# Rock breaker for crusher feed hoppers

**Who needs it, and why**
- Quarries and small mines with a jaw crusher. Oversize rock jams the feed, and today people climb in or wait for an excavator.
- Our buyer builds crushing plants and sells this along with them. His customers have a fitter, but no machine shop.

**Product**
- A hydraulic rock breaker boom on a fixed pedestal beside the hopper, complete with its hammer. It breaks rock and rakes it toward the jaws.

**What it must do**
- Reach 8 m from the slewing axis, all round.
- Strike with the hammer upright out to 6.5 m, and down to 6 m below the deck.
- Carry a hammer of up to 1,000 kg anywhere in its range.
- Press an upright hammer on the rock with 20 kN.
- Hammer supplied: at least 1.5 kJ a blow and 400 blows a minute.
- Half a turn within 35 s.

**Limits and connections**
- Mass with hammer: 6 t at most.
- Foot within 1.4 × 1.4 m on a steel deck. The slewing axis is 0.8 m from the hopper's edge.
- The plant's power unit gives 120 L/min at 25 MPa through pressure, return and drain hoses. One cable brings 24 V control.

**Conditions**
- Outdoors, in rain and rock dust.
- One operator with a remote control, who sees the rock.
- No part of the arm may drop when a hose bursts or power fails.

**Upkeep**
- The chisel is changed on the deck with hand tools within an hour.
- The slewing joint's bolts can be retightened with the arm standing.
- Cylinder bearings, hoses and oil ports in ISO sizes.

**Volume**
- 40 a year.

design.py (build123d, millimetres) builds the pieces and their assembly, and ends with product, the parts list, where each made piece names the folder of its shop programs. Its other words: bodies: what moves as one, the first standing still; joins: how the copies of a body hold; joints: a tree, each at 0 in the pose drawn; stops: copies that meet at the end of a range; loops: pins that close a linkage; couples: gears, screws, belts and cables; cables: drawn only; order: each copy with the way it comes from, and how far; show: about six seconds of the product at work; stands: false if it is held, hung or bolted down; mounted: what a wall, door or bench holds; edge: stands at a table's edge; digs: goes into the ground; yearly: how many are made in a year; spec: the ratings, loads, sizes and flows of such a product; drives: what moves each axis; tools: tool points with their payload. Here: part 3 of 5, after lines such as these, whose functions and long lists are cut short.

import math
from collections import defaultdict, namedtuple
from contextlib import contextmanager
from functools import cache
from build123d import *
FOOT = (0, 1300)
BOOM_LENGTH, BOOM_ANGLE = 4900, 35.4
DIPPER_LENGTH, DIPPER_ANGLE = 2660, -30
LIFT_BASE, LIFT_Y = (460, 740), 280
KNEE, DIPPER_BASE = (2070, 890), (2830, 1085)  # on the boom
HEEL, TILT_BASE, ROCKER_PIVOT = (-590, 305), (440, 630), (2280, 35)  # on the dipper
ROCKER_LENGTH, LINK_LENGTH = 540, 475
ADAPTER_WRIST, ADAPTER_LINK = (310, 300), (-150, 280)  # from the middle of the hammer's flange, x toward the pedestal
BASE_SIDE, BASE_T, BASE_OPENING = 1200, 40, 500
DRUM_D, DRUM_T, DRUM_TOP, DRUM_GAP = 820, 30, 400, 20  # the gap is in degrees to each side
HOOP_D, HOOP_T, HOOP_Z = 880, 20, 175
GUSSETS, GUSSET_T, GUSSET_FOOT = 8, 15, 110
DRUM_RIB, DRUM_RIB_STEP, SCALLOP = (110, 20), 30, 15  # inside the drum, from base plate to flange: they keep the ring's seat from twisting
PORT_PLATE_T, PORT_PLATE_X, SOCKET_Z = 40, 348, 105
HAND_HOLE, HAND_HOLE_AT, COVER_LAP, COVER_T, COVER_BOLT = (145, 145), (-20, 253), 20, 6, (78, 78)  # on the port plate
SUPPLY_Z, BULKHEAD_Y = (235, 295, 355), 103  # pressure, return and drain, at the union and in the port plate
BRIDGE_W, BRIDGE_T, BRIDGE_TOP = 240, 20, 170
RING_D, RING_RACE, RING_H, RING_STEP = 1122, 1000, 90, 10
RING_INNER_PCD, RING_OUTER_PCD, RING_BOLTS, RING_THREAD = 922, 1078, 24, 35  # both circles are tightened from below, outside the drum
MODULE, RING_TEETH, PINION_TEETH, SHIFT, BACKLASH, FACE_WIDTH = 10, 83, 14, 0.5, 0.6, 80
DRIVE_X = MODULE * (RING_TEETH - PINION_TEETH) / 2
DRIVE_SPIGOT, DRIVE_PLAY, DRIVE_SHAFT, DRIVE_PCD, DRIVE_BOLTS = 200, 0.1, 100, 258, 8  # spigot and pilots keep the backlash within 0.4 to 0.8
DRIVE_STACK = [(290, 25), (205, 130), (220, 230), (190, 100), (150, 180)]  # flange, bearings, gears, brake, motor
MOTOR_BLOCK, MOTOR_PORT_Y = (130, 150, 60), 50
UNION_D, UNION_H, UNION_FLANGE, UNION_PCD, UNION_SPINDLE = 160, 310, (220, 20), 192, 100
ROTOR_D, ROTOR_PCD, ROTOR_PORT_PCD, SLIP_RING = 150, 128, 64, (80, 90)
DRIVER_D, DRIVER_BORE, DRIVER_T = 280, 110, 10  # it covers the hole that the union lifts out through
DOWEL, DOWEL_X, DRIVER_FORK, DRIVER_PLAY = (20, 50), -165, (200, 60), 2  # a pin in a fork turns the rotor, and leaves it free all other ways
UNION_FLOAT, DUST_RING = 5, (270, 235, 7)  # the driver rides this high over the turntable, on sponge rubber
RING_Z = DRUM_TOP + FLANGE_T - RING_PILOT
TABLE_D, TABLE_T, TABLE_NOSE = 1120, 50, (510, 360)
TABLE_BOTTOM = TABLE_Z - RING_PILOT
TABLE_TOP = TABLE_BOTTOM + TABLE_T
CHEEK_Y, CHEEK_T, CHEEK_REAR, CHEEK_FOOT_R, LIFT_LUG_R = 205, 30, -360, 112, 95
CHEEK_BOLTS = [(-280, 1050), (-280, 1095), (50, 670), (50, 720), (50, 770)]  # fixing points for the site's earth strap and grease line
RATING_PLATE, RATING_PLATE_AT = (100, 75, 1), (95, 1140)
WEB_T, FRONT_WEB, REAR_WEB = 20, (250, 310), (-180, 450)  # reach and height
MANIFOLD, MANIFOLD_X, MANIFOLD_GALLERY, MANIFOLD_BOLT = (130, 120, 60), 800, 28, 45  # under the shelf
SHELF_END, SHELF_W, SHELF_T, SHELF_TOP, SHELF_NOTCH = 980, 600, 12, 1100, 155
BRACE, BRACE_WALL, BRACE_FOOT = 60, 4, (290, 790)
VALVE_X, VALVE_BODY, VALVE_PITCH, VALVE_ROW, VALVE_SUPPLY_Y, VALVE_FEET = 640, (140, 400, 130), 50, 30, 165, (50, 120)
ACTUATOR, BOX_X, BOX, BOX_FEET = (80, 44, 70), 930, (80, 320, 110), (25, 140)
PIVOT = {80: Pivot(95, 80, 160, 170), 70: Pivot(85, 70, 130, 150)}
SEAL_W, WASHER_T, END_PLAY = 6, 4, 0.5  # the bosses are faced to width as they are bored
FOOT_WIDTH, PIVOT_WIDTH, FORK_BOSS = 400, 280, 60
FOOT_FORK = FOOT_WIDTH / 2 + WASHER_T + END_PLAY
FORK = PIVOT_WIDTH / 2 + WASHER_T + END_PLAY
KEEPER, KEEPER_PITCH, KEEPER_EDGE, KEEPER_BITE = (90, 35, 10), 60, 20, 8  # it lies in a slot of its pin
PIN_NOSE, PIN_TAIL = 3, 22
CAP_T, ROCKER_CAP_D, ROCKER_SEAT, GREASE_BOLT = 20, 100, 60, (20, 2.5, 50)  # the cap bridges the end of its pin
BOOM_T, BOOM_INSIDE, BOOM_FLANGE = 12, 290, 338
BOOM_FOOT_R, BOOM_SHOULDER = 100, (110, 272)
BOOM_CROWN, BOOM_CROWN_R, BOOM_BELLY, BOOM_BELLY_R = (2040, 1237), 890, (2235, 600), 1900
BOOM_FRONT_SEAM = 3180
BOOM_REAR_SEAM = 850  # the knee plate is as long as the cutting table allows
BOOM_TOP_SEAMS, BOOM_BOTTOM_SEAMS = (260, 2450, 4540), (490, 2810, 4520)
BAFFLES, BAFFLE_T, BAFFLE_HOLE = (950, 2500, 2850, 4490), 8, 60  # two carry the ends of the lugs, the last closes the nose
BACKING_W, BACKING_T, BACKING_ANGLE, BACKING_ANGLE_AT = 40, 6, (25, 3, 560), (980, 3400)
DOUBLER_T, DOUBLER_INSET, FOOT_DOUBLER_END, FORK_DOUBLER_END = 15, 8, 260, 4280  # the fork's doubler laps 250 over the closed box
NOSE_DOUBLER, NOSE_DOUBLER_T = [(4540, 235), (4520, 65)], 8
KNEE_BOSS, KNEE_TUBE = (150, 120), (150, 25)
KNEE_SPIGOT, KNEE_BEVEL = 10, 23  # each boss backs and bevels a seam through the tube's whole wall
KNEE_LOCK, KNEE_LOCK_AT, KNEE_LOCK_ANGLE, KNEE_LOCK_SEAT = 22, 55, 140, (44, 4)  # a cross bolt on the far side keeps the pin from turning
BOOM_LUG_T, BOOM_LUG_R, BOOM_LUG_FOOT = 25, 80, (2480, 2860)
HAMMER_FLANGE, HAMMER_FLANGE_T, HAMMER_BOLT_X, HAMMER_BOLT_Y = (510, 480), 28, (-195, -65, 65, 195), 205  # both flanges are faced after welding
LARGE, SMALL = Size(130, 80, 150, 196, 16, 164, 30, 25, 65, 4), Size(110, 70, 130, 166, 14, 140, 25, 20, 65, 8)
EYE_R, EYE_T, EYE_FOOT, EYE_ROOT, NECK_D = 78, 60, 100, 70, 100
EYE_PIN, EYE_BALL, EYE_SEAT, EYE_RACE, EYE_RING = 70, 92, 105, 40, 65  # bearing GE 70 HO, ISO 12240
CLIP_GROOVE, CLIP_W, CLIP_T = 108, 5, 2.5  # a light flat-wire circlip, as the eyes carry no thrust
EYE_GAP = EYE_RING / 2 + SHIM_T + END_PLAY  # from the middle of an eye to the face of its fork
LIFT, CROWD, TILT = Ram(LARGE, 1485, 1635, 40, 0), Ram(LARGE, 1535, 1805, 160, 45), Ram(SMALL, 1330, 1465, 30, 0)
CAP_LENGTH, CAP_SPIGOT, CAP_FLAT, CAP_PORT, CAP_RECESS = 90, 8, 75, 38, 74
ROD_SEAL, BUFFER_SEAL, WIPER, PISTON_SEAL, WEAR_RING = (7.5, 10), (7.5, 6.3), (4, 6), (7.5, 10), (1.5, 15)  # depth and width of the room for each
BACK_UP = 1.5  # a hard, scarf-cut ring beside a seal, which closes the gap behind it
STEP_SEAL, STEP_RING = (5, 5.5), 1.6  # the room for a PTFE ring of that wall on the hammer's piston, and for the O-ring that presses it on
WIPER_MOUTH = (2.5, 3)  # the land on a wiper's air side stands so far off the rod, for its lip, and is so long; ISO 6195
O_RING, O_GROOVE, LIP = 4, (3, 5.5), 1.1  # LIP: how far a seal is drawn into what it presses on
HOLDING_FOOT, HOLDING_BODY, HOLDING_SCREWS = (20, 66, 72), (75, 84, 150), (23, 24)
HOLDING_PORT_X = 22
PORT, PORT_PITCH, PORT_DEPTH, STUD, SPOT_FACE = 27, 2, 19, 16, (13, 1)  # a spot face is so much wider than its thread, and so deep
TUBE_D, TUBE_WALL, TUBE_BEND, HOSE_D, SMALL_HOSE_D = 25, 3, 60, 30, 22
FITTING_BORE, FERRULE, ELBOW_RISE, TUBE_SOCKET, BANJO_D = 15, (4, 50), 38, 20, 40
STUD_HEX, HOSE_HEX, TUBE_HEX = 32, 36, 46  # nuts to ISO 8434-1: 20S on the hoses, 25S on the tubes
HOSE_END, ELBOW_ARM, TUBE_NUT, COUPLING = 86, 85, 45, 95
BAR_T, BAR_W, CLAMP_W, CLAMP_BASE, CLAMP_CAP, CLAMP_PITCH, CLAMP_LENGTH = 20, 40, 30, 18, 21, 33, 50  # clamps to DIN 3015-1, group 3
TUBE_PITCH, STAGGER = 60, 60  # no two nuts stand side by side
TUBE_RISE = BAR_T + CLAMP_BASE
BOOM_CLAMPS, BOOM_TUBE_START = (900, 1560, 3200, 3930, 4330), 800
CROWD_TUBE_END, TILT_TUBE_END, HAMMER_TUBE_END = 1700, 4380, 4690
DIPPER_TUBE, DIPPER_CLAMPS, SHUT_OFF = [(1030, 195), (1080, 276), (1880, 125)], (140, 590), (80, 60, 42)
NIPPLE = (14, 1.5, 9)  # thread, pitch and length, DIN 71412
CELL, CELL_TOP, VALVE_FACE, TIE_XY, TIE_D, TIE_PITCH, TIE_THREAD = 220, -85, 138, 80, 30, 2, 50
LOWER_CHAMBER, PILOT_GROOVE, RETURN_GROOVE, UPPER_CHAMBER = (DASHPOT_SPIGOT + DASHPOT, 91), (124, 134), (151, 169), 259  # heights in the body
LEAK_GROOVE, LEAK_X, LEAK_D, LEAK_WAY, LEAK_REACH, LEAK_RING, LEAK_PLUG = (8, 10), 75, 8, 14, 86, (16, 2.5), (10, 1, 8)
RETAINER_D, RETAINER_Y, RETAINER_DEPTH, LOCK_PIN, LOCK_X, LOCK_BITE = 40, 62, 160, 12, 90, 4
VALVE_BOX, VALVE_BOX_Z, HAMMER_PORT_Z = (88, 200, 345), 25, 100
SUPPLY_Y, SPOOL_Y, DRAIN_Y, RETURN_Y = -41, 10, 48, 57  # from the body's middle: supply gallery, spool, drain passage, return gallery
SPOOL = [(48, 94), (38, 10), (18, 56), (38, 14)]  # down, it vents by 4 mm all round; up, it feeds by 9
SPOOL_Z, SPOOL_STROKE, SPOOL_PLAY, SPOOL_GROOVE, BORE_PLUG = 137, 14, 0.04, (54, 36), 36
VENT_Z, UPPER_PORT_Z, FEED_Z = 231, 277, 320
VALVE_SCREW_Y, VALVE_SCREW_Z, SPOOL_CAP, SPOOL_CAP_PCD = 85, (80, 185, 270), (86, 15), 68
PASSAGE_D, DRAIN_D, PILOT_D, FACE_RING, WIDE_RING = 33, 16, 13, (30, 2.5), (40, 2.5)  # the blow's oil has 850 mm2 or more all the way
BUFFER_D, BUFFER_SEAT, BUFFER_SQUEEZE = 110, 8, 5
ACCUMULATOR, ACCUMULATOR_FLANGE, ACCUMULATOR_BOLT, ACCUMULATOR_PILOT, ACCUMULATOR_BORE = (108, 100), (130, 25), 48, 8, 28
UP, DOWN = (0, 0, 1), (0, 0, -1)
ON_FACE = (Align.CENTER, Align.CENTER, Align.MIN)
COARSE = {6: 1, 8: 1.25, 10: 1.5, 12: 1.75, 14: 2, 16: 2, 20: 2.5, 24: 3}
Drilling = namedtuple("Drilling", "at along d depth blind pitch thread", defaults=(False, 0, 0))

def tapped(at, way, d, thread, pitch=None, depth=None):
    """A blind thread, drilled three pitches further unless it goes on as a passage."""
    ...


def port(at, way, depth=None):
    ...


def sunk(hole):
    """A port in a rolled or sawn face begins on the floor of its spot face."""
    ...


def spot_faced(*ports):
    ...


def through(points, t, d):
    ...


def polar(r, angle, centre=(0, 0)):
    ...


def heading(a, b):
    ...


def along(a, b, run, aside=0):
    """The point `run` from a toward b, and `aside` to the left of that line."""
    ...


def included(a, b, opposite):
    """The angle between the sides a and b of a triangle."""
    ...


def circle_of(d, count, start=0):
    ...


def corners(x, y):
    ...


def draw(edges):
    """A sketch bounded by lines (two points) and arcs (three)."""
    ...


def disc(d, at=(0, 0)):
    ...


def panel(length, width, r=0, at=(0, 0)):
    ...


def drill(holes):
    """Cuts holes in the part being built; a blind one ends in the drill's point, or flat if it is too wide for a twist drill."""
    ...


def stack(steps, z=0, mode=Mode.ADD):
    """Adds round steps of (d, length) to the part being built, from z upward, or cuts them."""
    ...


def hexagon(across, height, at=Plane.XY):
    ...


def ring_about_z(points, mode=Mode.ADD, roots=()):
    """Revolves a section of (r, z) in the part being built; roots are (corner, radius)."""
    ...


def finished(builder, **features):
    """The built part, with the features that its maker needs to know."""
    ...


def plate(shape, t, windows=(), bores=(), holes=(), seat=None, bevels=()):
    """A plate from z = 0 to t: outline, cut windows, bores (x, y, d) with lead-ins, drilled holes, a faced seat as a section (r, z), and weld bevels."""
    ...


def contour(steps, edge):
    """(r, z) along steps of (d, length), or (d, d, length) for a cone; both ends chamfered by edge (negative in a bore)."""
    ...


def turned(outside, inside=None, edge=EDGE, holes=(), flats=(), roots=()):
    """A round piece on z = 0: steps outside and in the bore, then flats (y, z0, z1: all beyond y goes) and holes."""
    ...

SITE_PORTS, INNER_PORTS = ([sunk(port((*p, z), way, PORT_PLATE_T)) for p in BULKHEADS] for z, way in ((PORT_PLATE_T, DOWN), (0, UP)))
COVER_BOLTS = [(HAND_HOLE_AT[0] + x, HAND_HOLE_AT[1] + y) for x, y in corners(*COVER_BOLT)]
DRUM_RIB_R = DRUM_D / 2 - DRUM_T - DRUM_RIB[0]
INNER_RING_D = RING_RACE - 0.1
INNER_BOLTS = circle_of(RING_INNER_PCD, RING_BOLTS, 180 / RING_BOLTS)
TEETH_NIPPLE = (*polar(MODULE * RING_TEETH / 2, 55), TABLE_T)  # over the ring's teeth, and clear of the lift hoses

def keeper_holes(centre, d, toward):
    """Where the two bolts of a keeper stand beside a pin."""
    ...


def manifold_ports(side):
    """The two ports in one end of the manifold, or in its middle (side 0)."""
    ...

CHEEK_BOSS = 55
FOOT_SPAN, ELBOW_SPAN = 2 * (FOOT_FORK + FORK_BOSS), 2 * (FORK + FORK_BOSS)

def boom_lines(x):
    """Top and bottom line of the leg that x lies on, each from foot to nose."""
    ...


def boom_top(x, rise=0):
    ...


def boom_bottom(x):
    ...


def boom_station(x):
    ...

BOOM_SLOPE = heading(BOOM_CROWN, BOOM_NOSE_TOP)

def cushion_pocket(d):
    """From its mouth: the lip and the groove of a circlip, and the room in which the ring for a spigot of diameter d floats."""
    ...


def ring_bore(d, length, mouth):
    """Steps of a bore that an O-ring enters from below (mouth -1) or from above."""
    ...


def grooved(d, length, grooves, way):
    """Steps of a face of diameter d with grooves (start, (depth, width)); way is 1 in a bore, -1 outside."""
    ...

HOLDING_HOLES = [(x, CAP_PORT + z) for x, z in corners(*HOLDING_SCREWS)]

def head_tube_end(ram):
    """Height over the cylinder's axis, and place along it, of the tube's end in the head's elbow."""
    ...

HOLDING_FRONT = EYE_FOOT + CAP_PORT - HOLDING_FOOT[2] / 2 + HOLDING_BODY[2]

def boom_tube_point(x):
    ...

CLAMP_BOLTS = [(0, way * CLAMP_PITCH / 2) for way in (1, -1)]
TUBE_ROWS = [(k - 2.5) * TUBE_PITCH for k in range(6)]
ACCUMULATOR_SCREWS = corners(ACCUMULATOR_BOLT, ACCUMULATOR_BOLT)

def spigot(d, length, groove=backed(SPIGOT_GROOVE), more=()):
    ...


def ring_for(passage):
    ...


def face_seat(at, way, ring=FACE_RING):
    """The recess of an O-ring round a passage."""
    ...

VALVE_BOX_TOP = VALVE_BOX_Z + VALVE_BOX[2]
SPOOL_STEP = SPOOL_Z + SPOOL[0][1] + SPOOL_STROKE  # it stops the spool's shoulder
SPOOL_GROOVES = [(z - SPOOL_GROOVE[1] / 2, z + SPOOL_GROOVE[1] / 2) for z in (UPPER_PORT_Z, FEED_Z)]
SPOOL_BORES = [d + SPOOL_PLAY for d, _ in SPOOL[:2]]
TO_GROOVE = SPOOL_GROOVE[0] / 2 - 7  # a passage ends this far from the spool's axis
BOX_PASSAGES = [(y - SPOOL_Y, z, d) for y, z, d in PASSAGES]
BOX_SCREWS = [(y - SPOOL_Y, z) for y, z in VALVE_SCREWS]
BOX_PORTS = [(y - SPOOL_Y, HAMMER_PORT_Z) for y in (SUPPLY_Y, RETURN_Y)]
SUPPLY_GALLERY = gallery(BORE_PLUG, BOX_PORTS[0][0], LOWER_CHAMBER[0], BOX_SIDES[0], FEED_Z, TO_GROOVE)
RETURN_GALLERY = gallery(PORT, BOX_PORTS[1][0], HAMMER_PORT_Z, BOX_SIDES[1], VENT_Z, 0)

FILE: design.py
BORE_MOUTH = sunk(tapped((0, 0, VALVE_BOX_TOP), DOWN, BORE_PLUG, PORT_DEPTH, PORT_PITCH, VALVE_BOX_TOP - FEED_Z))


def make_valve_box():
    """Round the spool's axis, with the body's heights. The supply gallery lies at -y, the return gallery at +y.
    One groove round the spool leads to the piston's upper chamber, the one above it comes from the supply."""
    t, width, height = VALVE_BOX
    grooves = [(z - SPOOL_STEP, ((SPOOL_GROOVE[0] - SPOOL_BORES[1]) / 2, SPOOL_GROOVE[1])) for z, _ in SPOOL_GROOVES]
    bore = [*ring_bore(SPOOL_BORES[0], SPOOL_STEP - VALVE_BOX_Z, -1), *grooved(SPOOL_BORES[1], VALVE_BOX_TOP - SPOOL_STEP, grooves, 1)[:-1]]
    holes = spot_faced(*SUPPLY_GALLERY, *RETURN_GALLERY, BORE_MOUTH) + [port((t / 2, y, z), (-1, 0, 0), t / 2) for y, z in BOX_PORTS]
    holes += [Drilling((-t / 2, y, z), (1, 0, 0), d, t / 2 - TO_GROOVE * (z == UPPER_PORT_Z), True) for y, z, d in BOX_PASSAGES]
    holes += [face_seat((-t / 2, y, z), (1, 0, 0), ring_for(d)) for y, z, d in BOX_PASSAGES]
    holes += [Drilling((t / 2, y, z), (-1, 0, 0), 17.5, t) for y, z in BOX_SCREWS]
    holes += [tapped((*p, VALVE_BOX_Z), UP, 10, 18) for p in circle_of(SPOOL_CAP_PCD, 4, 45)]
    with BuildPart() as piece:
        with Locations((0, -SPOOL_Y, VALVE_BOX_Z)):
            Box(t, width, height, align=ON_FACE)
        ring_about_z([(r, VALVE_BOX_Z + z) for r, z in ((0, 0), *contour(bore, 0), (0, SPOOL_GROOVES[1][1] - VALVE_BOX_Z))], Mode.SUBTRACT)
        drill(holes)
    return finished(piece, holes=holes)


def make_spool():
    """Supply presses on its small upper end; the pilot, on its large lower end, lifts it."""
    return turned(SPOOL, edge=0.5)


SPOOL_PLUG = PILOT_GROOVE[0] - 4 - VALVE_BOX_Z


def make_spool_cap():
    d, t = SPOOL_CAP
    outside = [(d, t), *spigot(SPOOL[0][0], SPOOL_PLUG), (20, SPOOL_Z - VALVE_BOX_Z - SPOOL_PLUG)]
    return turned(outside, holes=[Drilling((*p, 0), UP, 11, t) for p in circle_of(SPOOL_CAP_PCD, 4, 45)])


# ---------------------------------------------------------------- bought units and standard parts
def gear(teeth, tip, root, thickness, start):
    """Involute teeth between two radii, `thickness` wide on the pitch circle, the first one at the angle `start`."""
    pitch = MODULE * teeth / 2
    base = pitch * math.cos(math.radians(20))

    def involute(r):
        angle = math.acos(min(base / r, 1))
        return math.tan(angle) - angle

    def half(r):
        return math.degrees(thickness / 2 / pitch + involute(pitch) - involute(r))
    low = max(root, base)
    radii = [low, low + 0.4 * (tip - low), tip]
    edges = []
    for k in range(teeth):
        angle = start + k * 360 / teeth
        rising, falling = [polar(r, angle - half(r)) for r in radii], [polar(r, angle + half(r)) for r in radii[::-1]]
        edges += [rising, (rising[-1], falling[0]), falling, (falling[-1], polar(low, angle + 360 / teeth - half(low)))]
    return draw(edges)


TOOTH = MODULE * (math.pi / 2 + 2 * SHIFT * math.tan(math.radians(20)))


INNER_RING_THREADS = [Drilling((*p, RING_H), DOWN, 20, RING_THREAD, False, COARSE[20], RING_THREAD) for p in INNER_BOLTS]


def make_inner_ring():
    """Tapped at the top only, so that its bolts stretch over five diameters."""
    pitch = MODULE * RING_TEETH / 2
    gaps = gear(RING_TEETH, pitch + MODULE * (1.25 + SHIFT), pitch - MODULE * (0.8 - SHIFT), TOOTH + BACKLASH, 0)
    with BuildPart() as piece:
        stack([(INNER_RING_D, RING_H)])
        extrude(gaps, amount=RING_H, dir=UP, mode=Mode.SUBTRACT)
        drill(through(INNER_BOLTS, RING_H - RING_THREAD, 22) + INNER_RING_THREADS)
    return piece.part


def make_outer_ring():
    return plate(disc(RING_D), RING_H, [disc(RING_RACE)], holes=through(circle_of(RING_OUTER_PCD, RING_BOLTS), RING_H, 22))


DRIVE_TOP = sum(length for _, length in DRIVE_STACK) + MOTOR_BLOCK[2]
MOTOR_PORTS = [port((-35, way * MOTOR_PORT_Y, DRIVE_TOP), DOWN) for way in (1, -1)] + [port((35, 0, DRIVE_TOP), DOWN)]
SHAFT_ROOM = 150


def make_slew_drive():
    """Reducer, brake, motor and crossover relief valve, on the underside of its flange."""
    with BuildPart() as piece:
        stack([(DRIVE_SPIGOT, TABLE_T), *DRIVE_STACK], -TABLE_T)
        with Locations((0, 0, DRIVE_TOP - MOTOR_BLOCK[2])):
            Box(*MOTOR_BLOCK, align=ON_FACE)
        stack([(DRIVE_SHAFT + 0.1, SHAFT_ROOM)], -TABLE_T, Mode.SUBTRACT)
        drill(through(circle_of(DRIVE_PCD, DRIVE_BOLTS, 22.5), DRIVE_STACK[0][1], 17.5) + MOTOR_PORTS)
    return piece.part


PINION_Z = RING_Z + (RING_H - FACE_WIDTH) / 2


def make_slew_pinion():
    pitch = MODULE * PINION_TEETH / 2
    with BuildPart() as piece:
        extrude(gear(PINION_TEETH, pitch + MODULE * (0.9 + SHIFT), pitch - MODULE * (1.25 - SHIFT), TOOTH, 0), amount=FACE_WIDTH, dir=UP)
        stack([(DRIVE_SHAFT, TABLE_BOTTOM + SHAFT_ROOM - 0.1 - PINION_Z - FACE_WIDTH)], FACE_WIDTH)
    return piece.part


UNION_PORTS = [port((UNION_D / 2, 0, z - BRIDGE_TOP), (-1, 0, 0), 21) for z in SUPPLY_Z]
ROTOR_TOP = TABLE_TOP + UNION_FLOAT
ROTOR_HEAD = ROTOR_TOP - BRIDGE_TOP - UNION_H - 0.1
ROTOR_HOLES = [port((*p, 0), DOWN) for p in circle_of(ROTOR_PORT_PCD, 3)] + [tapped((*p, 0), DOWN, 8, 18) for p in circle_of(ROTOR_PCD, 4)]


def make_union_housing():
    """With the slip ring under its flange."""
    with BuildPart() as piece:
        stack([SLIP_RING, UNION_FLANGE, (UNION_D, UNION_H - UNION_FLANGE[1])], -SLIP_RING[1])
        with Locations((UNION_D / 4, 0, UNION_FLANGE[1])):
            Box(UNION_D / 2, 50, UNION_H - UNION_FLANGE[1], align=ON_FACE)
        stack([(UNION_SPINDLE + 0.1, UNION_H)], UNION_FLANGE[1], Mode.SUBTRACT)
        drill(through(circle_of(UNION_PCD, 4, 45), UNION_FLANGE[1], 13.5) + UNION_PORTS)
    return piece.part


def make_union_rotor():
    with BuildPart() as piece:
        spindle = UNION_H - UNION_FLANGE[1]
        stack([(UNION_SPINDLE, spindle), (ROTOR_D, ROTOR_HEAD)], -spindle - ROTOR_HEAD)
        drill(ROTOR_HOLES)
    return piece.part


SECTIONS = [k * VALVE_PITCH for k in range(-2, 3)]
VALVE_HOLES = [port((way * VALVE_ROW, y, VALVE_BODY[2]), DOWN) for y in SECTIONS for way in (-1, 1)]
VALVE_HOLES += [port((0, way * VALVE_SUPPLY_Y, 0), UP) for way in (-1, 1)] + [tapped((*p, 0), UP, 10, 22) for p in corners(*VALVE_FEET)]


def make_valve_bank():
    """Five sections between an inlet and an end plate, each with an actuator behind and a hand lever in front."""
    length, width, height = VALVE_BODY
    with BuildPart() as piece:
        Box(length, width, height, align=ON_FACE)
        with Locations(*((0, y + VALVE_PITCH / 2, height) for y in [SECTIONS[0] - VALVE_PITCH, *SECTIONS])):
            Box(length, 2, 4, mode=Mode.SUBTRACT)
        with Locations(*(((length + ACTUATOR[0]) / 2, y, height / 2) for y in SECTIONS)):
            Box(*ACTUATOR)
        with Locations(*((-length / 2 - 20, y, height / 2) for y in SECTIONS)):
            Box(40, 36, 44)
            Cylinder(5, height, align=ON_FACE)
            with Locations((0, 0, height)):
                Sphere(12)
        drill(VALVE_HOLES)
    return piece.part


BOX_HOLES = [tapped((*p, 0), UP, 6, 16) for p in corners(*BOX_FEET)]
BOX_GLAND = 25


def make_junction_box():
    length, width, height = BOX
    with BuildPart() as piece:
        extrude(panel(length, width, 8), amount=height - 15, dir=UP)
        with Locations((0, 0, height - 15)):
            Box(length + 4, width + 4, 15, align=ON_FACE)
        with Locations(*(Plane((-length / 2, y, VALVE_BODY[2] / 2), z_dir=(-1, 0, 0)) for y in SECTIONS), Plane((0, width / 2, height / 2), z_dir=(0, 1, 0))):
            Cylinder(12, BOX_GLAND, align=ON_FACE)
        drill(BOX_HOLES)
    return piece.part


def make_control_socket():
    with BuildPart() as piece:
        stack([(25, PORT_PLATE_T), (38, 8), (32, 30)], -PORT_PLATE_T)
    return piece.part


HOLDING_PORTS = [port((0, head_tube_end(LIFT)[0], HOLDING_FRONT), DOWN)]
HOLDING_TOP = LARGE.flat + HOLDING_FOOT[0] + HOLDING_BODY[0]
HOLDING_PORTS += [port((way * HOLDING_PORT_X, HOLDING_TOP, HOLDING_FRONT - 50), (0, -1, 0)) for way in (1, -1)]


def make_holding_valve():
    """In the cylinder's own frame, on the flat of the cap."""
    start = HOLDING_FRONT - HOLDING_BODY[2]
    with BuildPart() as piece:
        for y, (height, width, length) in ((LARGE.flat, HOLDING_FOOT), (LARGE.flat + HOLDING_FOOT[0], HOLDING_BODY)):
            with Locations((0, y + height / 2, start)):
                Box(width, height, length, align=ON_FACE)
        drill([Drilling((x, HOLDING_TOP, EYE_FOOT + z), (0, -1, 0), 9, HOLDING_TOP - LARGE.flat) for x, z in HOLDING_HOLES] + HOLDING_PORTS)
        outlet = (0, LARGE.flat, EYE_FOOT + CAP_PORT)
        drill([Drilling(outlet, (0, 1, 0), 18, 30), face_seat(outlet, (0, 1, 0))])
    return piece.part


SHUT_OFF_PORTS = [port((x, 0, CLAMP_BASE), (way, 0, 0)) for x, way in ((0, 1), (SHUT_OFF[0], -1))]


def make_shut_off_valve():
    length, width, height = SHUT_OFF
    with BuildPart() as piece:
        with Locations((length / 2, 0, 0)):
            Box(length, width, height, align=ON_FACE)
        with Locations((length / 2, 0, height)):
            Box(12, 12, 12, align=ON_FACE)
        drill(through([(length / 2, y) for _, y in CLAMP_BOLTS], height, 6.6) + SHUT_OFF_PORTS + [Drilling((0, 0, CLAMP_BASE), (1, 0, 0), 20, length)])
    return piece.part


def fitting_end(at, start, end, hose):
    """Adds a nut, and a crimped ferrule if it takes a hose of that diameter, along the plane's normal from start to end."""
    nut = end - FERRULE[1] if hose else end
    hexagon(HOSE_HEX if hose and start > 0 else TUBE_HEX, nut - start, at.offset(start))
    with Locations(at):
        if hose:
            stack([(hose + 2 * FERRULE[0], FERRULE[1])], nut)
        stack([(FITTING_BORE, end - TUBE_SOCKET), (hose + 1 if hose else TUBE_D, TUBE_SOCKET)], 0, Mode.SUBTRACT)


def stud_fitting(end, hose, angle=0):
    """A fitting that is screwed into a port at z = 0: straight, or bent toward +x by angle.
    The square elbow is a banjo: only its hollow bolt turns as it goes in."""
    with BuildPart() as piece:
        stack([(PORT, STUD)], -STUD)
        if angle == 90:
            stack([(BANJO_D, ELBOW_RISE + BANJO_D / 2)])
        hexagon(STUD_HEX, 12, Plane.XY.offset(ELBOW_RISE + BANJO_D / 2 if angle == 90 else 0))
        if angle:
            arm = Plane((0, 0, ELBOW_RISE), x_dir=(0, 1, 0), z_dir=(polar(1, angle)[1], 0, polar(1, angle)[0]))
            stack([(PORT, ELBOW_RISE - 12)], 12)
            with Locations(arm):
                Sphere(PORT / 2 + 2)
                stack([(PORT - 1, BANJO_D / 2 + 1)])
            fitting_end(arm, BANJO_D / 2 + 1, end, hose)
        else:
            fitting_end(Plane.XY, 12, end, hose)
        stack([(FITTING_BORE, STUD + (ELBOW_RISE + 5 if angle else 0))], -STUD, Mode.SUBTRACT)
    return piece.part


def make_hose_end():
    return stud_fitting(HOSE_END, HOSE_D)


def make_small_hose_end():
    return stud_fitting(HOSE_END, SMALL_HOSE_D)


def make_hose_elbow():
    return stud_fitting(ELBOW_ARM, HOSE_D, 90)


def make_hose_bend():
    return stud_fitting(ELBOW_ARM, HOSE_D, 45)


def make_tube_stud():
    return stud_fitting(TUBE_NUT, 0)


def make_tube_elbow():
    return stud_fitting(TUBE_NUT, 0, 90)


def make_tube_coupling():
    """Joins a tube that ends at z = 0 to a hose that leaves upward."""
    with BuildPart() as piece:
        fitting_end(Plane.XY, -TUBE_SOCKET, COUPLING - TUBE_SOCKET, HOSE_D)
        stack([(TUBE_D, TUBE_SOCKET)], -TUBE_SOCKET, Mode.SUBTRACT)
    return piece.part


def stud_part(*steps):
    with BuildPart() as piece:
        stack([(PORT, STUD), *steps], -STUD)
    return piece.part


def plug(d, key):
    with BuildPart() as piece:
        stack([(d, STUD), (d + 5, 4)], -STUD)
        with BuildSketch(Plane.XY.offset(4)):
            RegularPolygon(key / 2, 6, major_radius=False)
        extrude(amount=-10, mode=Mode.SUBTRACT)
    return piece.part


def make_leak_plug():
    d, _, length = LEAK_PLUG
    with BuildPart() as piece:
        stack([(d, length)], -length)
        with BuildSketch():
            RegularPolygon(d / 4, 6, major_radius=False)
        extrude(amount=-length / 2, mode=Mode.SUBTRACT)
    return piece.part


def make_gas_valve():
    return stud_part((36, 12), (20, 18))


def make_accumulator():
    """On the face of its flange; a pilot centres it in the body's port."""
    side, t = ACCUMULATOR_FLANGE
    with BuildPart() as piece:
        extrude(panel(side, side, 15), amount=t, dir=UP)
        stack([ACCUMULATOR], t)
        fillet(piece.edges().sort_by(Axis.Z)[-1], 25)
        stack([(PASSAGE_D - 0.2, ACCUMULATOR_PILOT)], -ACCUMULATOR_PILOT)
        stack([(ACCUMULATOR_BORE, t)], -ACCUMULATOR_PILOT, Mode.SUBTRACT)
        drill(through(ACCUMULATOR_SCREWS, t, 17.5))
    return piece.part


def make_grease_nipple():
    d, _, length = NIPPLE
    with BuildPart() as piece:
        stack([(d, length), (6, 14)], -length)
        hexagon(17, 6)
    return piece.part


def clamp_half(height):
    """Half of a tube clamp, with its parting face at z = 0 and the tube along x."""
    with BuildPart() as piece:
        Box(CLAMP_W, CLAMP_LENGTH, height, align=ON_FACE)
        Cylinder(TUBE_D / 2, CLAMP_W, rotation=(0, 90, 0), mode=Mode.SUBTRACT)
        drill(through(CLAMP_BOLTS, height, 6.6))
    return piece.part


def make_clamp_base():
    return clamp_half(CLAMP_BASE)


def make_clamp_cap():
    return clamp_half(CLAMP_CAP)


def plain_ring(outer, inner, width):
    with BuildPart() as piece:
        stack([(outer, width)])
        stack([(inner, width)], 0, Mode.SUBTRACT)
    return piece.part


def shaft_seal(d, groove):
    return plain_ring(d + 2 * groove[0], d - 2 * LIP, groove[1] - 0.5)


def step_seal(d):
    return plain_ring(d + 2 * STEP_RING, d, STEP_SEAL[1] - 0.3)

def wiper(d):
    """Its lip stands up through the mouth of its groove."""
    r, width, (off, land) = d / 2, WIPER[1] - 0.5, WIPER_MOUTH
    with BuildPart() as piece:
        ring_about_z([(r - LIP, 0), (r + WIPER[0], 0), (r + WIPER[0], width), (r + off - 0.5, width), (r + 0.5, WIPER[1] + land), (r - LIP, WIPER[1] + land)])
    return piece.part


def back_up(d, depth):
    """On a rod of diameter d, or in a bore if the groove's depth is negative."""
    return plain_ring(*sorted((d + math.copysign(0.06, depth), d + 2 * depth), reverse=True), BACK_UP)


def dust_seal(d):
    return plain_ring(PIVOT[d].seat, d - 2 * LIP, SEAL_W)


def piston_seal(size):
    return plain_ring(size.bore + 2 * LIP, size.bore - 2 * PISTON_SEAL[0], PISTON_SEAL[1] - 0.5)


def split_ring(outer, inner, width, gap):
    with BuildPart() as piece:
        stack([(outer, width)])
        stack([(inner, width)], 0, Mode.SUBTRACT)
        with Locations((outer / 2, 0, 0)):
            Box(outer / 2, gap, width, align=ON_FACE, mode=Mode.SUBTRACT)
    return piece.part


def wear_ring(size):
    return split_ring(size.bore - 0.08, size.bore - 2 * WEAR_RING[0], WEAR_RING[1], 4)


def make_circlip():
    return split_ring(CLIP_GROOVE, CLIP_GROOVE - 2 * CLIP_W, CLIP_T, 20)


def cushion_clip(d):
    groove = cushion_pocket(d)[1][0]
    return split_ring(groove, groove - 2 * CLIP_W, CLIP_T, 20)


def o_ring(bore, cord=O_RING):
    with BuildPart() as piece:
        Torus((bore + cord) / 2, cord / 2)
    return piece.part


def make_bearing_race():
    with BuildPart() as piece:
        Cylinder(EYE_SEAT / 2, EYE_RACE)
        Sphere(EYE_BALL / 2 + 0.04, mode=Mode.SUBTRACT)
    return piece.part


def make_bearing_ball():
    with BuildPart() as piece:
        Sphere(EYE_BALL / 2)
        Box(EYE_SEAT, EYE_SEAT, EYE_RACE + 8, mode=Mode.INTERSECT)
        Cylinder(EYE_PIN / 2 + 4, EYE_RING)
        Cylinder(EYE_PIN / 2, EYE_RING, mode=Mode.SUBTRACT)
    return piece.part


HEXAGON = {6: (10, 4), 8: (13, 5.3), 10: (16, 6.4), 12: (18, 7.5), 16: (24, 10), 20: (30, 12.5), 24: (36, 15), 30: (46, 18.7), 36: (55, 22.5)}  # across flats, height


def hex_bolt(d, length):
    with BuildPart() as piece:
        stack([(d, length)], -length)
        hexagon(*HEXAGON[d])
    return piece.part


def make_grease_bolt():
    d, _, length = GREASE_BOLT
    with BuildPart() as piece:
        stack([(d, length), (6, HEXAGON[d][1] + 12)], -length)
        hexagon(*HEXAGON[d])
        stack([(4, length)], -length, Mode.SUBTRACT)
    return piece.part


def cap_screw(d, length):
    with BuildPart() as piece:
        stack([(d, length), (16 if d == 10 else 13 if d == 8 else 1.5 * d, d)], -length)
        with BuildSketch(Plane.XY.offset(d)):
            RegularPolygon({8: 6, 10: 8, 12: 10, 14: 12, 16: 14, 20: 17}[d] / 2, 6, major_radius=False)
        extrude(amount=-0.55 * d, mode=Mode.SUBTRACT)
    return piece.part


NUT_HEIGHT, LOCK_NUT_HEIGHT, KNEE_NUT_HEIGHT = 25.6, 30, 20


def nut(d, height):
    with BuildPart() as piece:
        hexagon(HEXAGON[d][0], height)
        stack([(d, height)], 0, Mode.SUBTRACT)
    return piece.part


def make_dowel():
    with BuildPart() as piece:
        stack([DOWEL])
        chamfer(piece.edges().filter_by(GeomType.CIRCLE), 2)
    return piece.part


def make_lock_pin():
    return plain_ring(LOCK_PIN, LOCK_PIN - 5, CELL - 20)


def make_top_buffer():
    with BuildPart() as piece:
        stack([(BUFFER_D, HAMMER_FLANGE_T - CELL_TOP + BUFFER_SEAT + BUFFER_SQUEEZE)])
    return piece.part


# ---------------------------------------------------------------- where each copy goes, what joins it, and when
PLACES, BODIES, PLACED, JOINS, STEPS = defaultdict(list), defaultdict(list), {}, [], [[]]
LEFT, RIGHT, FRONT, BACK = (-1, 0, 0), (1, 0, 0), (0, -1, 0), (0, 1, 0)
SIDES = (-1, 1)  # near, far
FLIP = Rot(180, 0, 0)


class Frame:
    """A system of axes that is fast to one body."""

    def __init__(self, body, place=Location()):
        self.body, self.place = body, place

    def at(self, place, body=None):
        return Frame(body or self.body, self.place * place)

    def point(self, *point):
        return list((self.place * Pos(*(*point, 0)[:3])).position)

    def way(self, *way):
        return list(Vector(self.point(*way)) - Vector(self.point(0, 0)))

    def copy(self, piece, place=Location()):
        PLACES[piece].append(self.place * place)
        name = f"{piece}-{len(PLACES[piece])}"
        BODIES[self.body].append(name)
        PLACED[name] = self.at(place)
        return name

    def step(self, names, way=UP, travel=300):
        STEPS[-1].append({"put": names, "from": self.way(*way), "travel": travel})

    def put(self, piece, place=Location(), way=UP, travel=300, **joins):
        """One copy in a step of its own, joined to others: weld=[...], press=[...]."""
        name = self.copy(piece, place)
        self.step([name], way, travel)
        JOINS.extend([name, other, kind] for kind, others in joins.items() for other in others)
        return name

    def screw(self, piece, points, travel=150):
        """Screws or fittings that go in along this frame's -z."""
        names = [self.copy(piece, Pos(*point)) for point in points]
        self.step(names, UP, travel)
        return names

    def screw_circle(self, piece, points, lift):
        """Screws round this frame's z that have little room behind them, and come in from the side."""
        for x, y, z in points:
            STEPS[-1].append({"put": [self.copy(piece, Pos(x, y, z))], "path": [self.way(0, 0, lift), self.way(*polar(200, heading((0, 0), (x, y))))]})

    def spring_in(self, piece, place):
        """A seal or split ring that is opened or folded to enter its groove."""
        STEPS[-1].append({"put": [self.copy(piece, place)], "in_place": "opened"})

    @contextmanager
    def group(self, name, way=UP, travel=600):
        """What is put inside is built aside, and then fitted as one."""
        STEPS.append([])
        yield
        steps = STEPS.pop()
        STEPS[-1].append({"group": name, "steps": steps})
        self.step([f"@{name}"], way, travel)


def facing(origin, z, x=None):
    return Plane(origin, x_dir=x, z_dir=z).location


def spot(point, z=0, angle=0):
    return Pos(*point, z) * Rot(0, 0, angle)


def across(point, y, side, toward=90):
    """On a pivot's axis, y out from the middle on that side: z points outward, y toward the angle."""
    return facing((*point, side * y), (0, 0, side), (*polar(1, toward - 90 * side), 0))


def lying(point, angle):
    """On a face that runs at this angle in a link's plane: z stands on the face."""
    return facing((*point, 0), (*polar(1, angle + 90), 0), (*polar(1, angle), 0))


def both_sides(frame, piece, inner, t, place=Location(), **joins):
    """Two plates, `inner` to each side of the middle. The piece, and each one that it is joined to, is one for both or a list of near and far."""
    def own(name, k):
        return name[k] if isinstance(name, list) else name
    return [frame.put(own(piece, k), place * Pos(0, 0, inner if side > 0 else -inner - t), (0, 0, side),
                      **{kind: [own(other, k) for other in others] for kind, others in joins.items()}) for k, side in enumerate(SIDES)]


def backing_in(frame, piece, seam, angle, plates):
    """A strip across a box, behind a splice of the plate that runs at this angle with the box to its left."""
    return frame.put(piece, lying(seam, angle), weld=plates)


def middle(a, b):
    return along(a, b, math.dist(a, b) / 2)


def port_fitting(frame, piece, hole, toward=None, travel=60, **joins):
    return frame.at(facing(hole.at, -Vector(hole.along), toward)).put(piece, travel=travel, **joins)


def baffle_in(frame, piece, ends, way, top):
    """Stands on the top plate of a box that lies on its back, with its thickness toward the nose (way 1) or the foot."""
    return frame.put(piece, lying(middle(*ends), heading(*ends[::way])), (*polar(1, heading(*ends)), 0), 900, weld=[top])


def bush_in(frame, d, boss, point, half, side):
    """A bush and its dust seal, pressed into one end of a boss."""
    end = frame.at(across(point, half, side))
    end.put(f"Bush {d}", Pos(0, 0, -SEAL_W - PIVOT[d].bush), travel=120, press=[boss])
    end.put(f"Dust seal {d}", Pos(0, 0, -SEAL_W), travel=40, press=[boss])


def washers(frame, d, point, half, angle):
    for side in SIDES:
        frame.put(f"Thrust washer {d}", across(point, half + END_PLAY / 2, side), (*polar(1, angle), 0))


def shims(frame, point, angle, y=0):
    for side in SIDES:
        frame.put("Eye shim", Pos(0, 0, y) * across(point, EYE_RING / 2 + END_PLAY / 2, side), (*polar(1, angle), 0), 200)


def pin_in(frame, piece, d, point, face, span, side, toward, greased=False):
    """A pin whose keeper lies on the face that is `face` out on that side."""
    seat = frame.at(across(point, face, side, toward))
    seat.put(piece, Pos(0, 0, -span - PIN_NOSE), travel=span + 50)
    seat.put("Black keeper" if frame.body in ("turret", "hammer") else "Keeper", Pos(0, d / 2 - KEEPER_BITE, 0), BACK, 30)
    seat.screw("Keeper bolt", [(*p, KEEPER[2]) for p in keeper_holes((0, 0), d, 90)], 60)
    if greased:
        seat.screw("Grease nipple", [(0, 0, PIN_TAIL)], 30)
        seat.at(Pos(0, 0, -span - PIN_NOSE) * FLIP).screw("Grease nipple", [(0, 0, 0)], 30)


def meeting(a, first, b, second):
    """The point that is `first` from a and `second` from b, to the left of ab."""
    return polar(first, heading(a, b) + included(first, math.dist(a, b), second), a)


def on_link(origin, angle, point):
    return along(origin, polar(1, angle, origin), *point)


ELBOW = polar(BOOM_LENGTH, BOOM_ANGLE, FOOT)
WRIST = polar(DIPPER_LENGTH, DIPPER_ANGLE, ELBOW)
HAMMER_AT = (WRIST[0] + ADAPTER_WRIST[0], WRIST[1] - ADAPTER_WRIST[1])
LINK_PIN = (HAMMER_AT[0] - ADAPTER_LINK[0], HAMMER_AT[1] + ADAPTER_LINK[1])
ROCKER_PIN = on_link(ELBOW, DIPPER_ANGLE, ROCKER_PIVOT)
KNUCKLE = meeting(ROCKER_PIN, ROCKER_LENGTH, LINK_PIN, LINK_LENGTH)
LIFT_PINS = LIFT_BASE, on_link(FOOT, BOOM_ANGLE, KNEE)
CROWD_PINS = on_link(FOOT, BOOM_ANGLE, DIPPER_BASE), on_link(ELBOW, DIPPER_ANGLE, HEEL)
TILT_PINS = on_link(ELBOW, DIPPER_ANGLE, TILT_BASE), KNUCKLE

ground, turret = Frame("pedestal"), Frame("turret")
arm = turret.at(facing((0, 0, 0), BACK, LEFT))  # x is the reach, y the height, z points to the far side
boom = arm.at(spot(FOOT, 0, BOOM_ANGLE), "boom")
dipper = arm.at(spot(ELBOW, 0, DIPPER_ANGLE), "dipper")
rocker = arm.at(spot(ROCKER_PIN, 0, heading(ROCKER_PIN, KNUCKLE)), "rocker")
link = arm.at(spot(KNUCKLE, 0, heading(KNUCKLE, LINK_PIN)), "link")
hammer = Frame("hammer", Pos(-HAMMER_AT[0], 0, HAMMER_AT[1]))
UPRIGHT = facing((0, 0, 0), FRONT, RIGHT)  # a plate in the hammer's x and z; its z points to the near side
ENDS = {}  # the fitting at each end of a hose


def build_pedestal():
    base = ground.put("Base plate")
    drum = ground.put("Drum", Pos(0, 0, (DRUM_TOP + BASE_T) / 2), weld=[base])
    wall = ground.at(facing((PORT_PLATE_X, 0, BASE_T), RIGHT, BACK))
    ports = wall.put("Port plate", weld=[base, drum])
    ribs = [ground.put("Drum rib", Rot(0, 0, angle) * Pos(DRUM_RIB_R, DRUM_RIB[1] / 2, BASE_T) * UPRIGHT, travel=400, weld=[base, drum])
            for angle in range(DRUM_RIB_STEP, 360, DRUM_RIB_STEP)]
    ground.put("Bridge", Pos(0, 0, BRIDGE_TOP - BRIDGE_T), weld=[drum])
    spokes = [ground.at(Rot(0, 0, (k + 0.5) * 360 / GUSSETS)) for k in range(GUSSETS)]
    gussets = [spoke.put("Base gusset", Pos(DRUM_D / 2, GUSSET_T / 2, BASE_T) * UPRIGHT, RIGHT, weld=[base, drum]) for spoke in spokes]
    ground.put("Hoop", Pos(0, 0, HOOP_Z), weld=[drum, *gussets])
    ground.put("Ring flange", Pos(0, 0, DRUM_TOP), weld=[drum, ports, *ribs])
    union = ground.at(Pos(0, 0, BRIDGE_TOP) * Rot(0, 0, -90))
    ground.step([union.copy("Union housing"), turret.copy("Union rotor", Pos(0, 0, ROTOR_TOP))], travel=500)
    union.screw("Union screw", [(*p, UNION_FLANGE[1]) for p in circle_of(UNION_PCD, 4, 45)], 450)
    ENDS["union in"] = [port_fitting(union, "Hose elbow", hole, FRONT) for hole in UNION_PORTS]
    ENDS["bulkhead"], ENDS["site"] = ([port_fitting(wall, "Hose end", hole, travel=170) for hole in holes] for holes in (INNER_PORTS, SITE_PORTS))
    wall.put("Hand hole cover", Pos(0, 0, PORT_PLATE_T))
    wall.screw("Cover bolt", [(*p, PORT_PLATE_T + COVER_T) for p in COVER_BOLTS], 60)
    wall.screw("Control socket", [(0, SOCKET_Z - BASE_T, PORT_PLATE_T)])
    ground.step([ground.copy("Inner ring", Pos(0, 0, RING_Z)), turret.copy("Outer ring", Pos(0, 0, RING_Z + RING_STEP))])
    ground.at(Pos(0, 0, DRUM_TOP) * FLIP).screw_circle("Inner ring screw", [(*p, 0) for p in INNER_BOLTS], 140)


def build_turret():
    def web(reach):
        return arm.at(facing((reach, TABLE_TOP, 0), RIGHT, DOWN))
    lift_face = LIFT_Y - EYE_GAP
    with turret.group("turret"):
        table = turret.put("Turntable", Pos(0, 0, TABLE_BOTTOM))
        cheeks = both_sides(arm, "Cheek", CHEEK_Y, CHEEK_T, weld=[table])
        web(FRONT_WEB[0]).put("Front web", way=BACK, travel=900, weld=[table, *cheeks])
        web(REAR_WEB[0]).put("Rear web", way=BACK, travel=900, weld=[table, *cheeks])
        for side, cheek in zip(SIDES, cheeks):
            arm.put("Foot keeper boss" if side > 0 else "Foot fork boss", across(FOOT, FOOT_FORK, side, -90), (0, 0, side), weld=[cheek])
            arm.put("Cheek boss", across(LIFT_BASE, lift_face - CHEEK_BOSS, side), (0, 0, side), weld=[cheek])
        both_sides(arm, "Lift lug", LIFT_Y + EYE_GAP, CHEEK_T, weld=[table])
        shelf = turret.put("Shelf", Pos(0, 0, SHELF_TOP - SHELF_T), RIGHT, weld=cheeks)
        for side, cheek in zip(SIDES, cheeks):
            foot = (BRACE_FOOT[0], side * (CHEEK_Y + CHEEK_T + BRACE / 2), BRACE_FOOT[1])
            turret.put("Brace", facing(foot, FRONT, (1, 0, 1)), (0, side, 0), weld=[cheek, shelf])
    turret.at(Pos(0, 0, RING_Z + RING_STEP) * FLIP).screw_circle("Outer ring bolt", [(*p, 0) for p in circle_of(RING_OUTER_PCD, RING_BOLTS)], 130)
    arm.put("Rating plate", across(RATING_PLATE_AT, CHEEK_Y + CHEEK_T, -1), DOWN, 60, glue=[cheeks[0]])
    for side in SIDES:
        for point in CHEEK_BOLTS:
            arm.at(across(point, CHEEK_Y + CHEEK_T, side)).screw("Cheek bolt", [(0, 0, 0)], 60)
    top, rotor = (turret.at(Pos(0, 0, z)) for z in (TABLE_TOP, ROTOR_TOP))
    top.put("Dowel", Pos(DOWEL_X, 0, -DOWEL[1] / 2), travel=900, press=[table])
    top.put("Union dust ring", travel=900, glue=[table])
    rotor.put("Union driver", travel=900)
    rotor.screw("Rotor screw", [(*p, DRIVER_T) for p in circle_of(ROTOR_PCD, 4)])
    ENDS["union out"] = [port_fitting(rotor, piece, hole) for piece, hole in zip(("Small hose end", "Hose end", "Hose end"), ROTOR_HOLES)]
    turret.at(Pos(0, 0, TABLE_BOTTOM)).screw("Grease nipple", [TEETH_NIPPLE], 30)
    drive = top.at(Pos(DRIVE_X, 0, 0))
    drive.step([drive.copy("Slew drive"), Frame("pinion").copy("Slew pinion", Pos(DRIVE_X, 0, PINION_Z))], travel=900)
    drive.screw("Drive screw", [(*p, DRIVE_STACK[0][1]) for p in circle_of(DRIVE_PCD, DRIVE_BOLTS, 22.5)], 900)
    ENDS["motor"] = drive.screw("Small hose end", [hole.at for hole in MOTOR_PORTS])
    for piece, x, feet, bolt in (("Valve bank", VALVE_X, VALVE_FEET, "Valve bolt"), ("Junction box", BOX_X, BOX_FEET, "Box bolt")):
        turret.put(piece, Pos(x, 0, SHELF_TOP))
        turret.at(Pos(x, 0, SHELF_TOP - SHELF_T) * FLIP).screw(bolt, [(*p, 0) for p in corners(*feet)], 120)
    bank, ends = turret.at(Pos(VALVE_X, 0, SHELF_TOP)), [*["Hose end"] * 8, *["Small hose end"] * 2, *["Hose end"] * 2]
    ENDS["valve"] = [port_fitting(bank, piece, hole) for piece, hole in zip(ends, VALVE_HOLES)]
    manifold = turret.at(facing((MANIFOLD_X, 0, SHELF_TOP - SHELF_T), DOWN, BACK))
    manifold.put("Lift manifold")
    manifold.screw("Manifold screw", [(side * MANIFOLD_BOLT, 0, MANIFOLD[2]) for side in SIDES])
    ENDS["manifold"] = [port_fitting(manifold, "Hose elbow", hole, LEFT) for hole in manifold_ports(0)]
    for side in SIDES:
        ENDS["manifold", side] = [port_fitting(manifold, "Hose end", hole) for hole in manifold_ports(side)]


def boom_clamps():
    """Frame on the boom's back, and the rows of the tubes that pass, at each clamp bar."""
    return [(boom.at(lying(boom_top(x, BOOM_T), heading(*boom_lines(x)[0]))), [y for y in TUBE_ROWS if x < KNEE[0] or abs(y) > TUBE_PITCH]) for x in BOOM_CLAMPS]


def build_boom():
    half, nose = BOOM_INSIDE / 2, (BOOM_LENGTH, 0)
    with arm.group("boom", BACK, 900):
        back = boom.put("Boom knee top")
        neck = boom.put("Boom nose top", weld=[back])
        wrap = boom.put("Boom foot wrap", weld=[back])
        for x, other in zip(BOOM_TOP_SEAMS, (wrap, neck)):
            backing_in(boom, "Boom flange backing", boom_top(x), heading(*boom_lines(x)[0]) + 180, [back, other])
        heel, throat = ((boom_bottom(x), heading(*boom_lines(x)[1])) for x in BOOM_BOTTOM_SEAMS[:2])
        strips = [backing_in(boom, "Boom flange backing", *heel, [wrap])]
        baffles = [baffle_in(boom, f"Boom {piece}", boom_station(x), *((1, back) if x < KNEE[0] else (-1, neck)))
                   for piece, x in zip(("rear baffle", "knee baffle", "front baffle", "end plate"), BAFFLES)]
        knees = both_sides(boom, ["Boom knee side", "Far boom knee side"], half, BOOM_T, weld=[back, neck, *baffles[:-1]])
        feet = both_sides(boom, "Boom foot side", half, BOOM_T, weld=[wrap, back, knees])
        noses = both_sides(boom, "Boom nose side", half, BOOM_T, weld=[neck, knees, baffles[-1]])
        for k, side in enumerate(SIDES):
            for piece, x, plates in (("Rear backing strip", BOOM_REAR_SEAM, feet), ("Front backing strip", BOOM_FRONT_SEAM, noses)):
                ends = boom_station(x)
                place = spot(middle(*ends), half - BACKING_T if side > 0 else -half, heading(*ends))
                boom.put(piece, place, (*polar(1, heading(*ends)), 0), 900, weld=[knees[k], plates[k]])
            for x, wall in zip(BACKING_ANGLE_AT, (knees[k], noses[k])):
                for start, line, inward in zip(boom_station(x), boom_lines(x), (-1, 1)):
                    run, way = heading(*line), inward * side
                    origin = start if way > 0 else polar(BACKING_ANGLE[2], run, start)
                    place = facing((*origin, side * half), (*polar(way, run), 0), (0, 0, -side))
                    boom.put("Backing angle", place, (*polar(1, run - 90), 0), 900, weld=[wall])
        inner = LIFT_Y - EYE_RING / 2 - KNEE_BOSS[1]
        with boom.group("knee", UP, 600):
            tube = boom.put("Knee tube", spot(KNEE, -inner))
            for side, wall in zip(SIDES, knees):
                end = boom.put("Knee lock boss" if side > 0 else "Knee boss", across(KNEE, inner - KNEE_SPIGOT, side, KNEE_LOCK_ANGLE), (0, 0, side), weld=[tube])
                JOINS.append([end, wall, "weld"])
        below = [(*polar(1, heading(*boom_lines(x)[1]) - 90), 0) for x in (0, BOOM_LENGTH)]
        strips.append(boom.put("Boom flange backing", lying(*throat), below[1], weld=knees))
        belly = boom.put("Boom knee bottom", way=below[0], weld=[wrap, *feet, *knees, *strips])
        boom.put("Boom nose bottom", way=below[1], weld=[belly, *knees, *noses, baffles[-1], strips[1]])
        doublers = both_sides(boom, "Foot doubler", half + BOOM_T, BOOM_T, weld=[feet])
        boss = boom.put("Foot boss", Pos(0, 0, -FOOT_WIDTH / 2), travel=450, weld=doublers)
        forks = both_sides(boom, "Fork doubler", half + BOOM_T, DOUBLER_T, weld=[noses])
        doublers = both_sides(boom, "Nose doubler", half + BOOM_T + DOUBLER_T, NOSE_DOUBLER_T, weld=[forks])
        for k, side in enumerate(SIDES):
            boom.put("Fork keeper boss" if side < 0 else "Fork boss", across(nose, FORK, side, 170), (0, 0, side), weld=[doublers[k], noses[k]])
        both_sides(boom, "Boom lug", EYE_GAP, BOOM_LUG_T, weld=[neck])
        for x, (bar, _) in zip(BOOM_CLAMPS, boom_clamps()):
            bar.put("Clamp bar", weld=[back if x < KNEE[0] else neck])
        for side in SIDES:
            bush_in(boom, 80, boss, (0, 0), FOOT_WIDTH / 2, side)
        pipe_boom()
    washers(arm, 80, FOOT, FOOT_WIDTH / 2, 120)
    pin_in(arm, "Foot pin", 80, FOOT, FOOT_SPAN / 2, FOOT_SPAN, 1, -90, greased=True)


# A cutting ring bites its tube when its nut is tightened
def coupling(frame, tube, point, way):
    return frame.at(facing(point, way)).put("Tube coupling", travel=40, crimp=[tube])


def close_clamp(frame, cap, tube):
    """The upper half and the bolts of a clamp whose parting face is this frame's z = 0."""
    frame.put(cap, travel=60, clamp=[tube])
    frame.screw("Clamp bolt", [(*p, CLAMP_CAP) for p in CLAMP_BOLTS], 80)


def pipe_boom():
    """Six tubes on the boom's back: the hammer's outside, then the tilt cylinder's, the dipper cylinder's in the middle."""
    for bar, rows in boom_clamps():
        for y in rows:
            bar.put("Clamp base", Pos(0, y, TUBE_RISE) * FLIP, travel=60)
    rise, tubes = heading(BOOM_SHOULDER, BOOM_CROWN), {}
    for side in SIDES:
        back = STAGGER * (side > 0)
        runs = (("dipper", BOOM_TUBE_START - back, CROWD_TUBE_END - back), ("tilt", BOOM_TUBE_START - 2 * STAGGER, TILT_TUBE_END),
                ("hammer", BOOM_TUBE_START, HAMMER_TUBE_END))
        for row, (name, *ends) in zip(TUBE_ROWS[3:], runs):
            y, short = side * row, name == "dipper"
            start, end = ((*boom_tube_point(x), y) for x in ends)
            tubes[y] = boom.put(f"Boom {name} tube", facing(start, (*polar(1, rise), 0)) if short else Pos(0, 0, y), BACK)
            ENDS["boom", name, side] = [coupling(boom, tubes[y], start, (*polar(-1, rise), 0)),
                                        coupling(boom, tubes[y], end, (*polar(1, rise if short else BOOM_SLOPE), 0))]
    for bar, rows in boom_clamps():
        for y in rows:
            close_clamp(bar.at(Pos(0, y, TUBE_RISE)), "Clamp cap", tubes[-y])
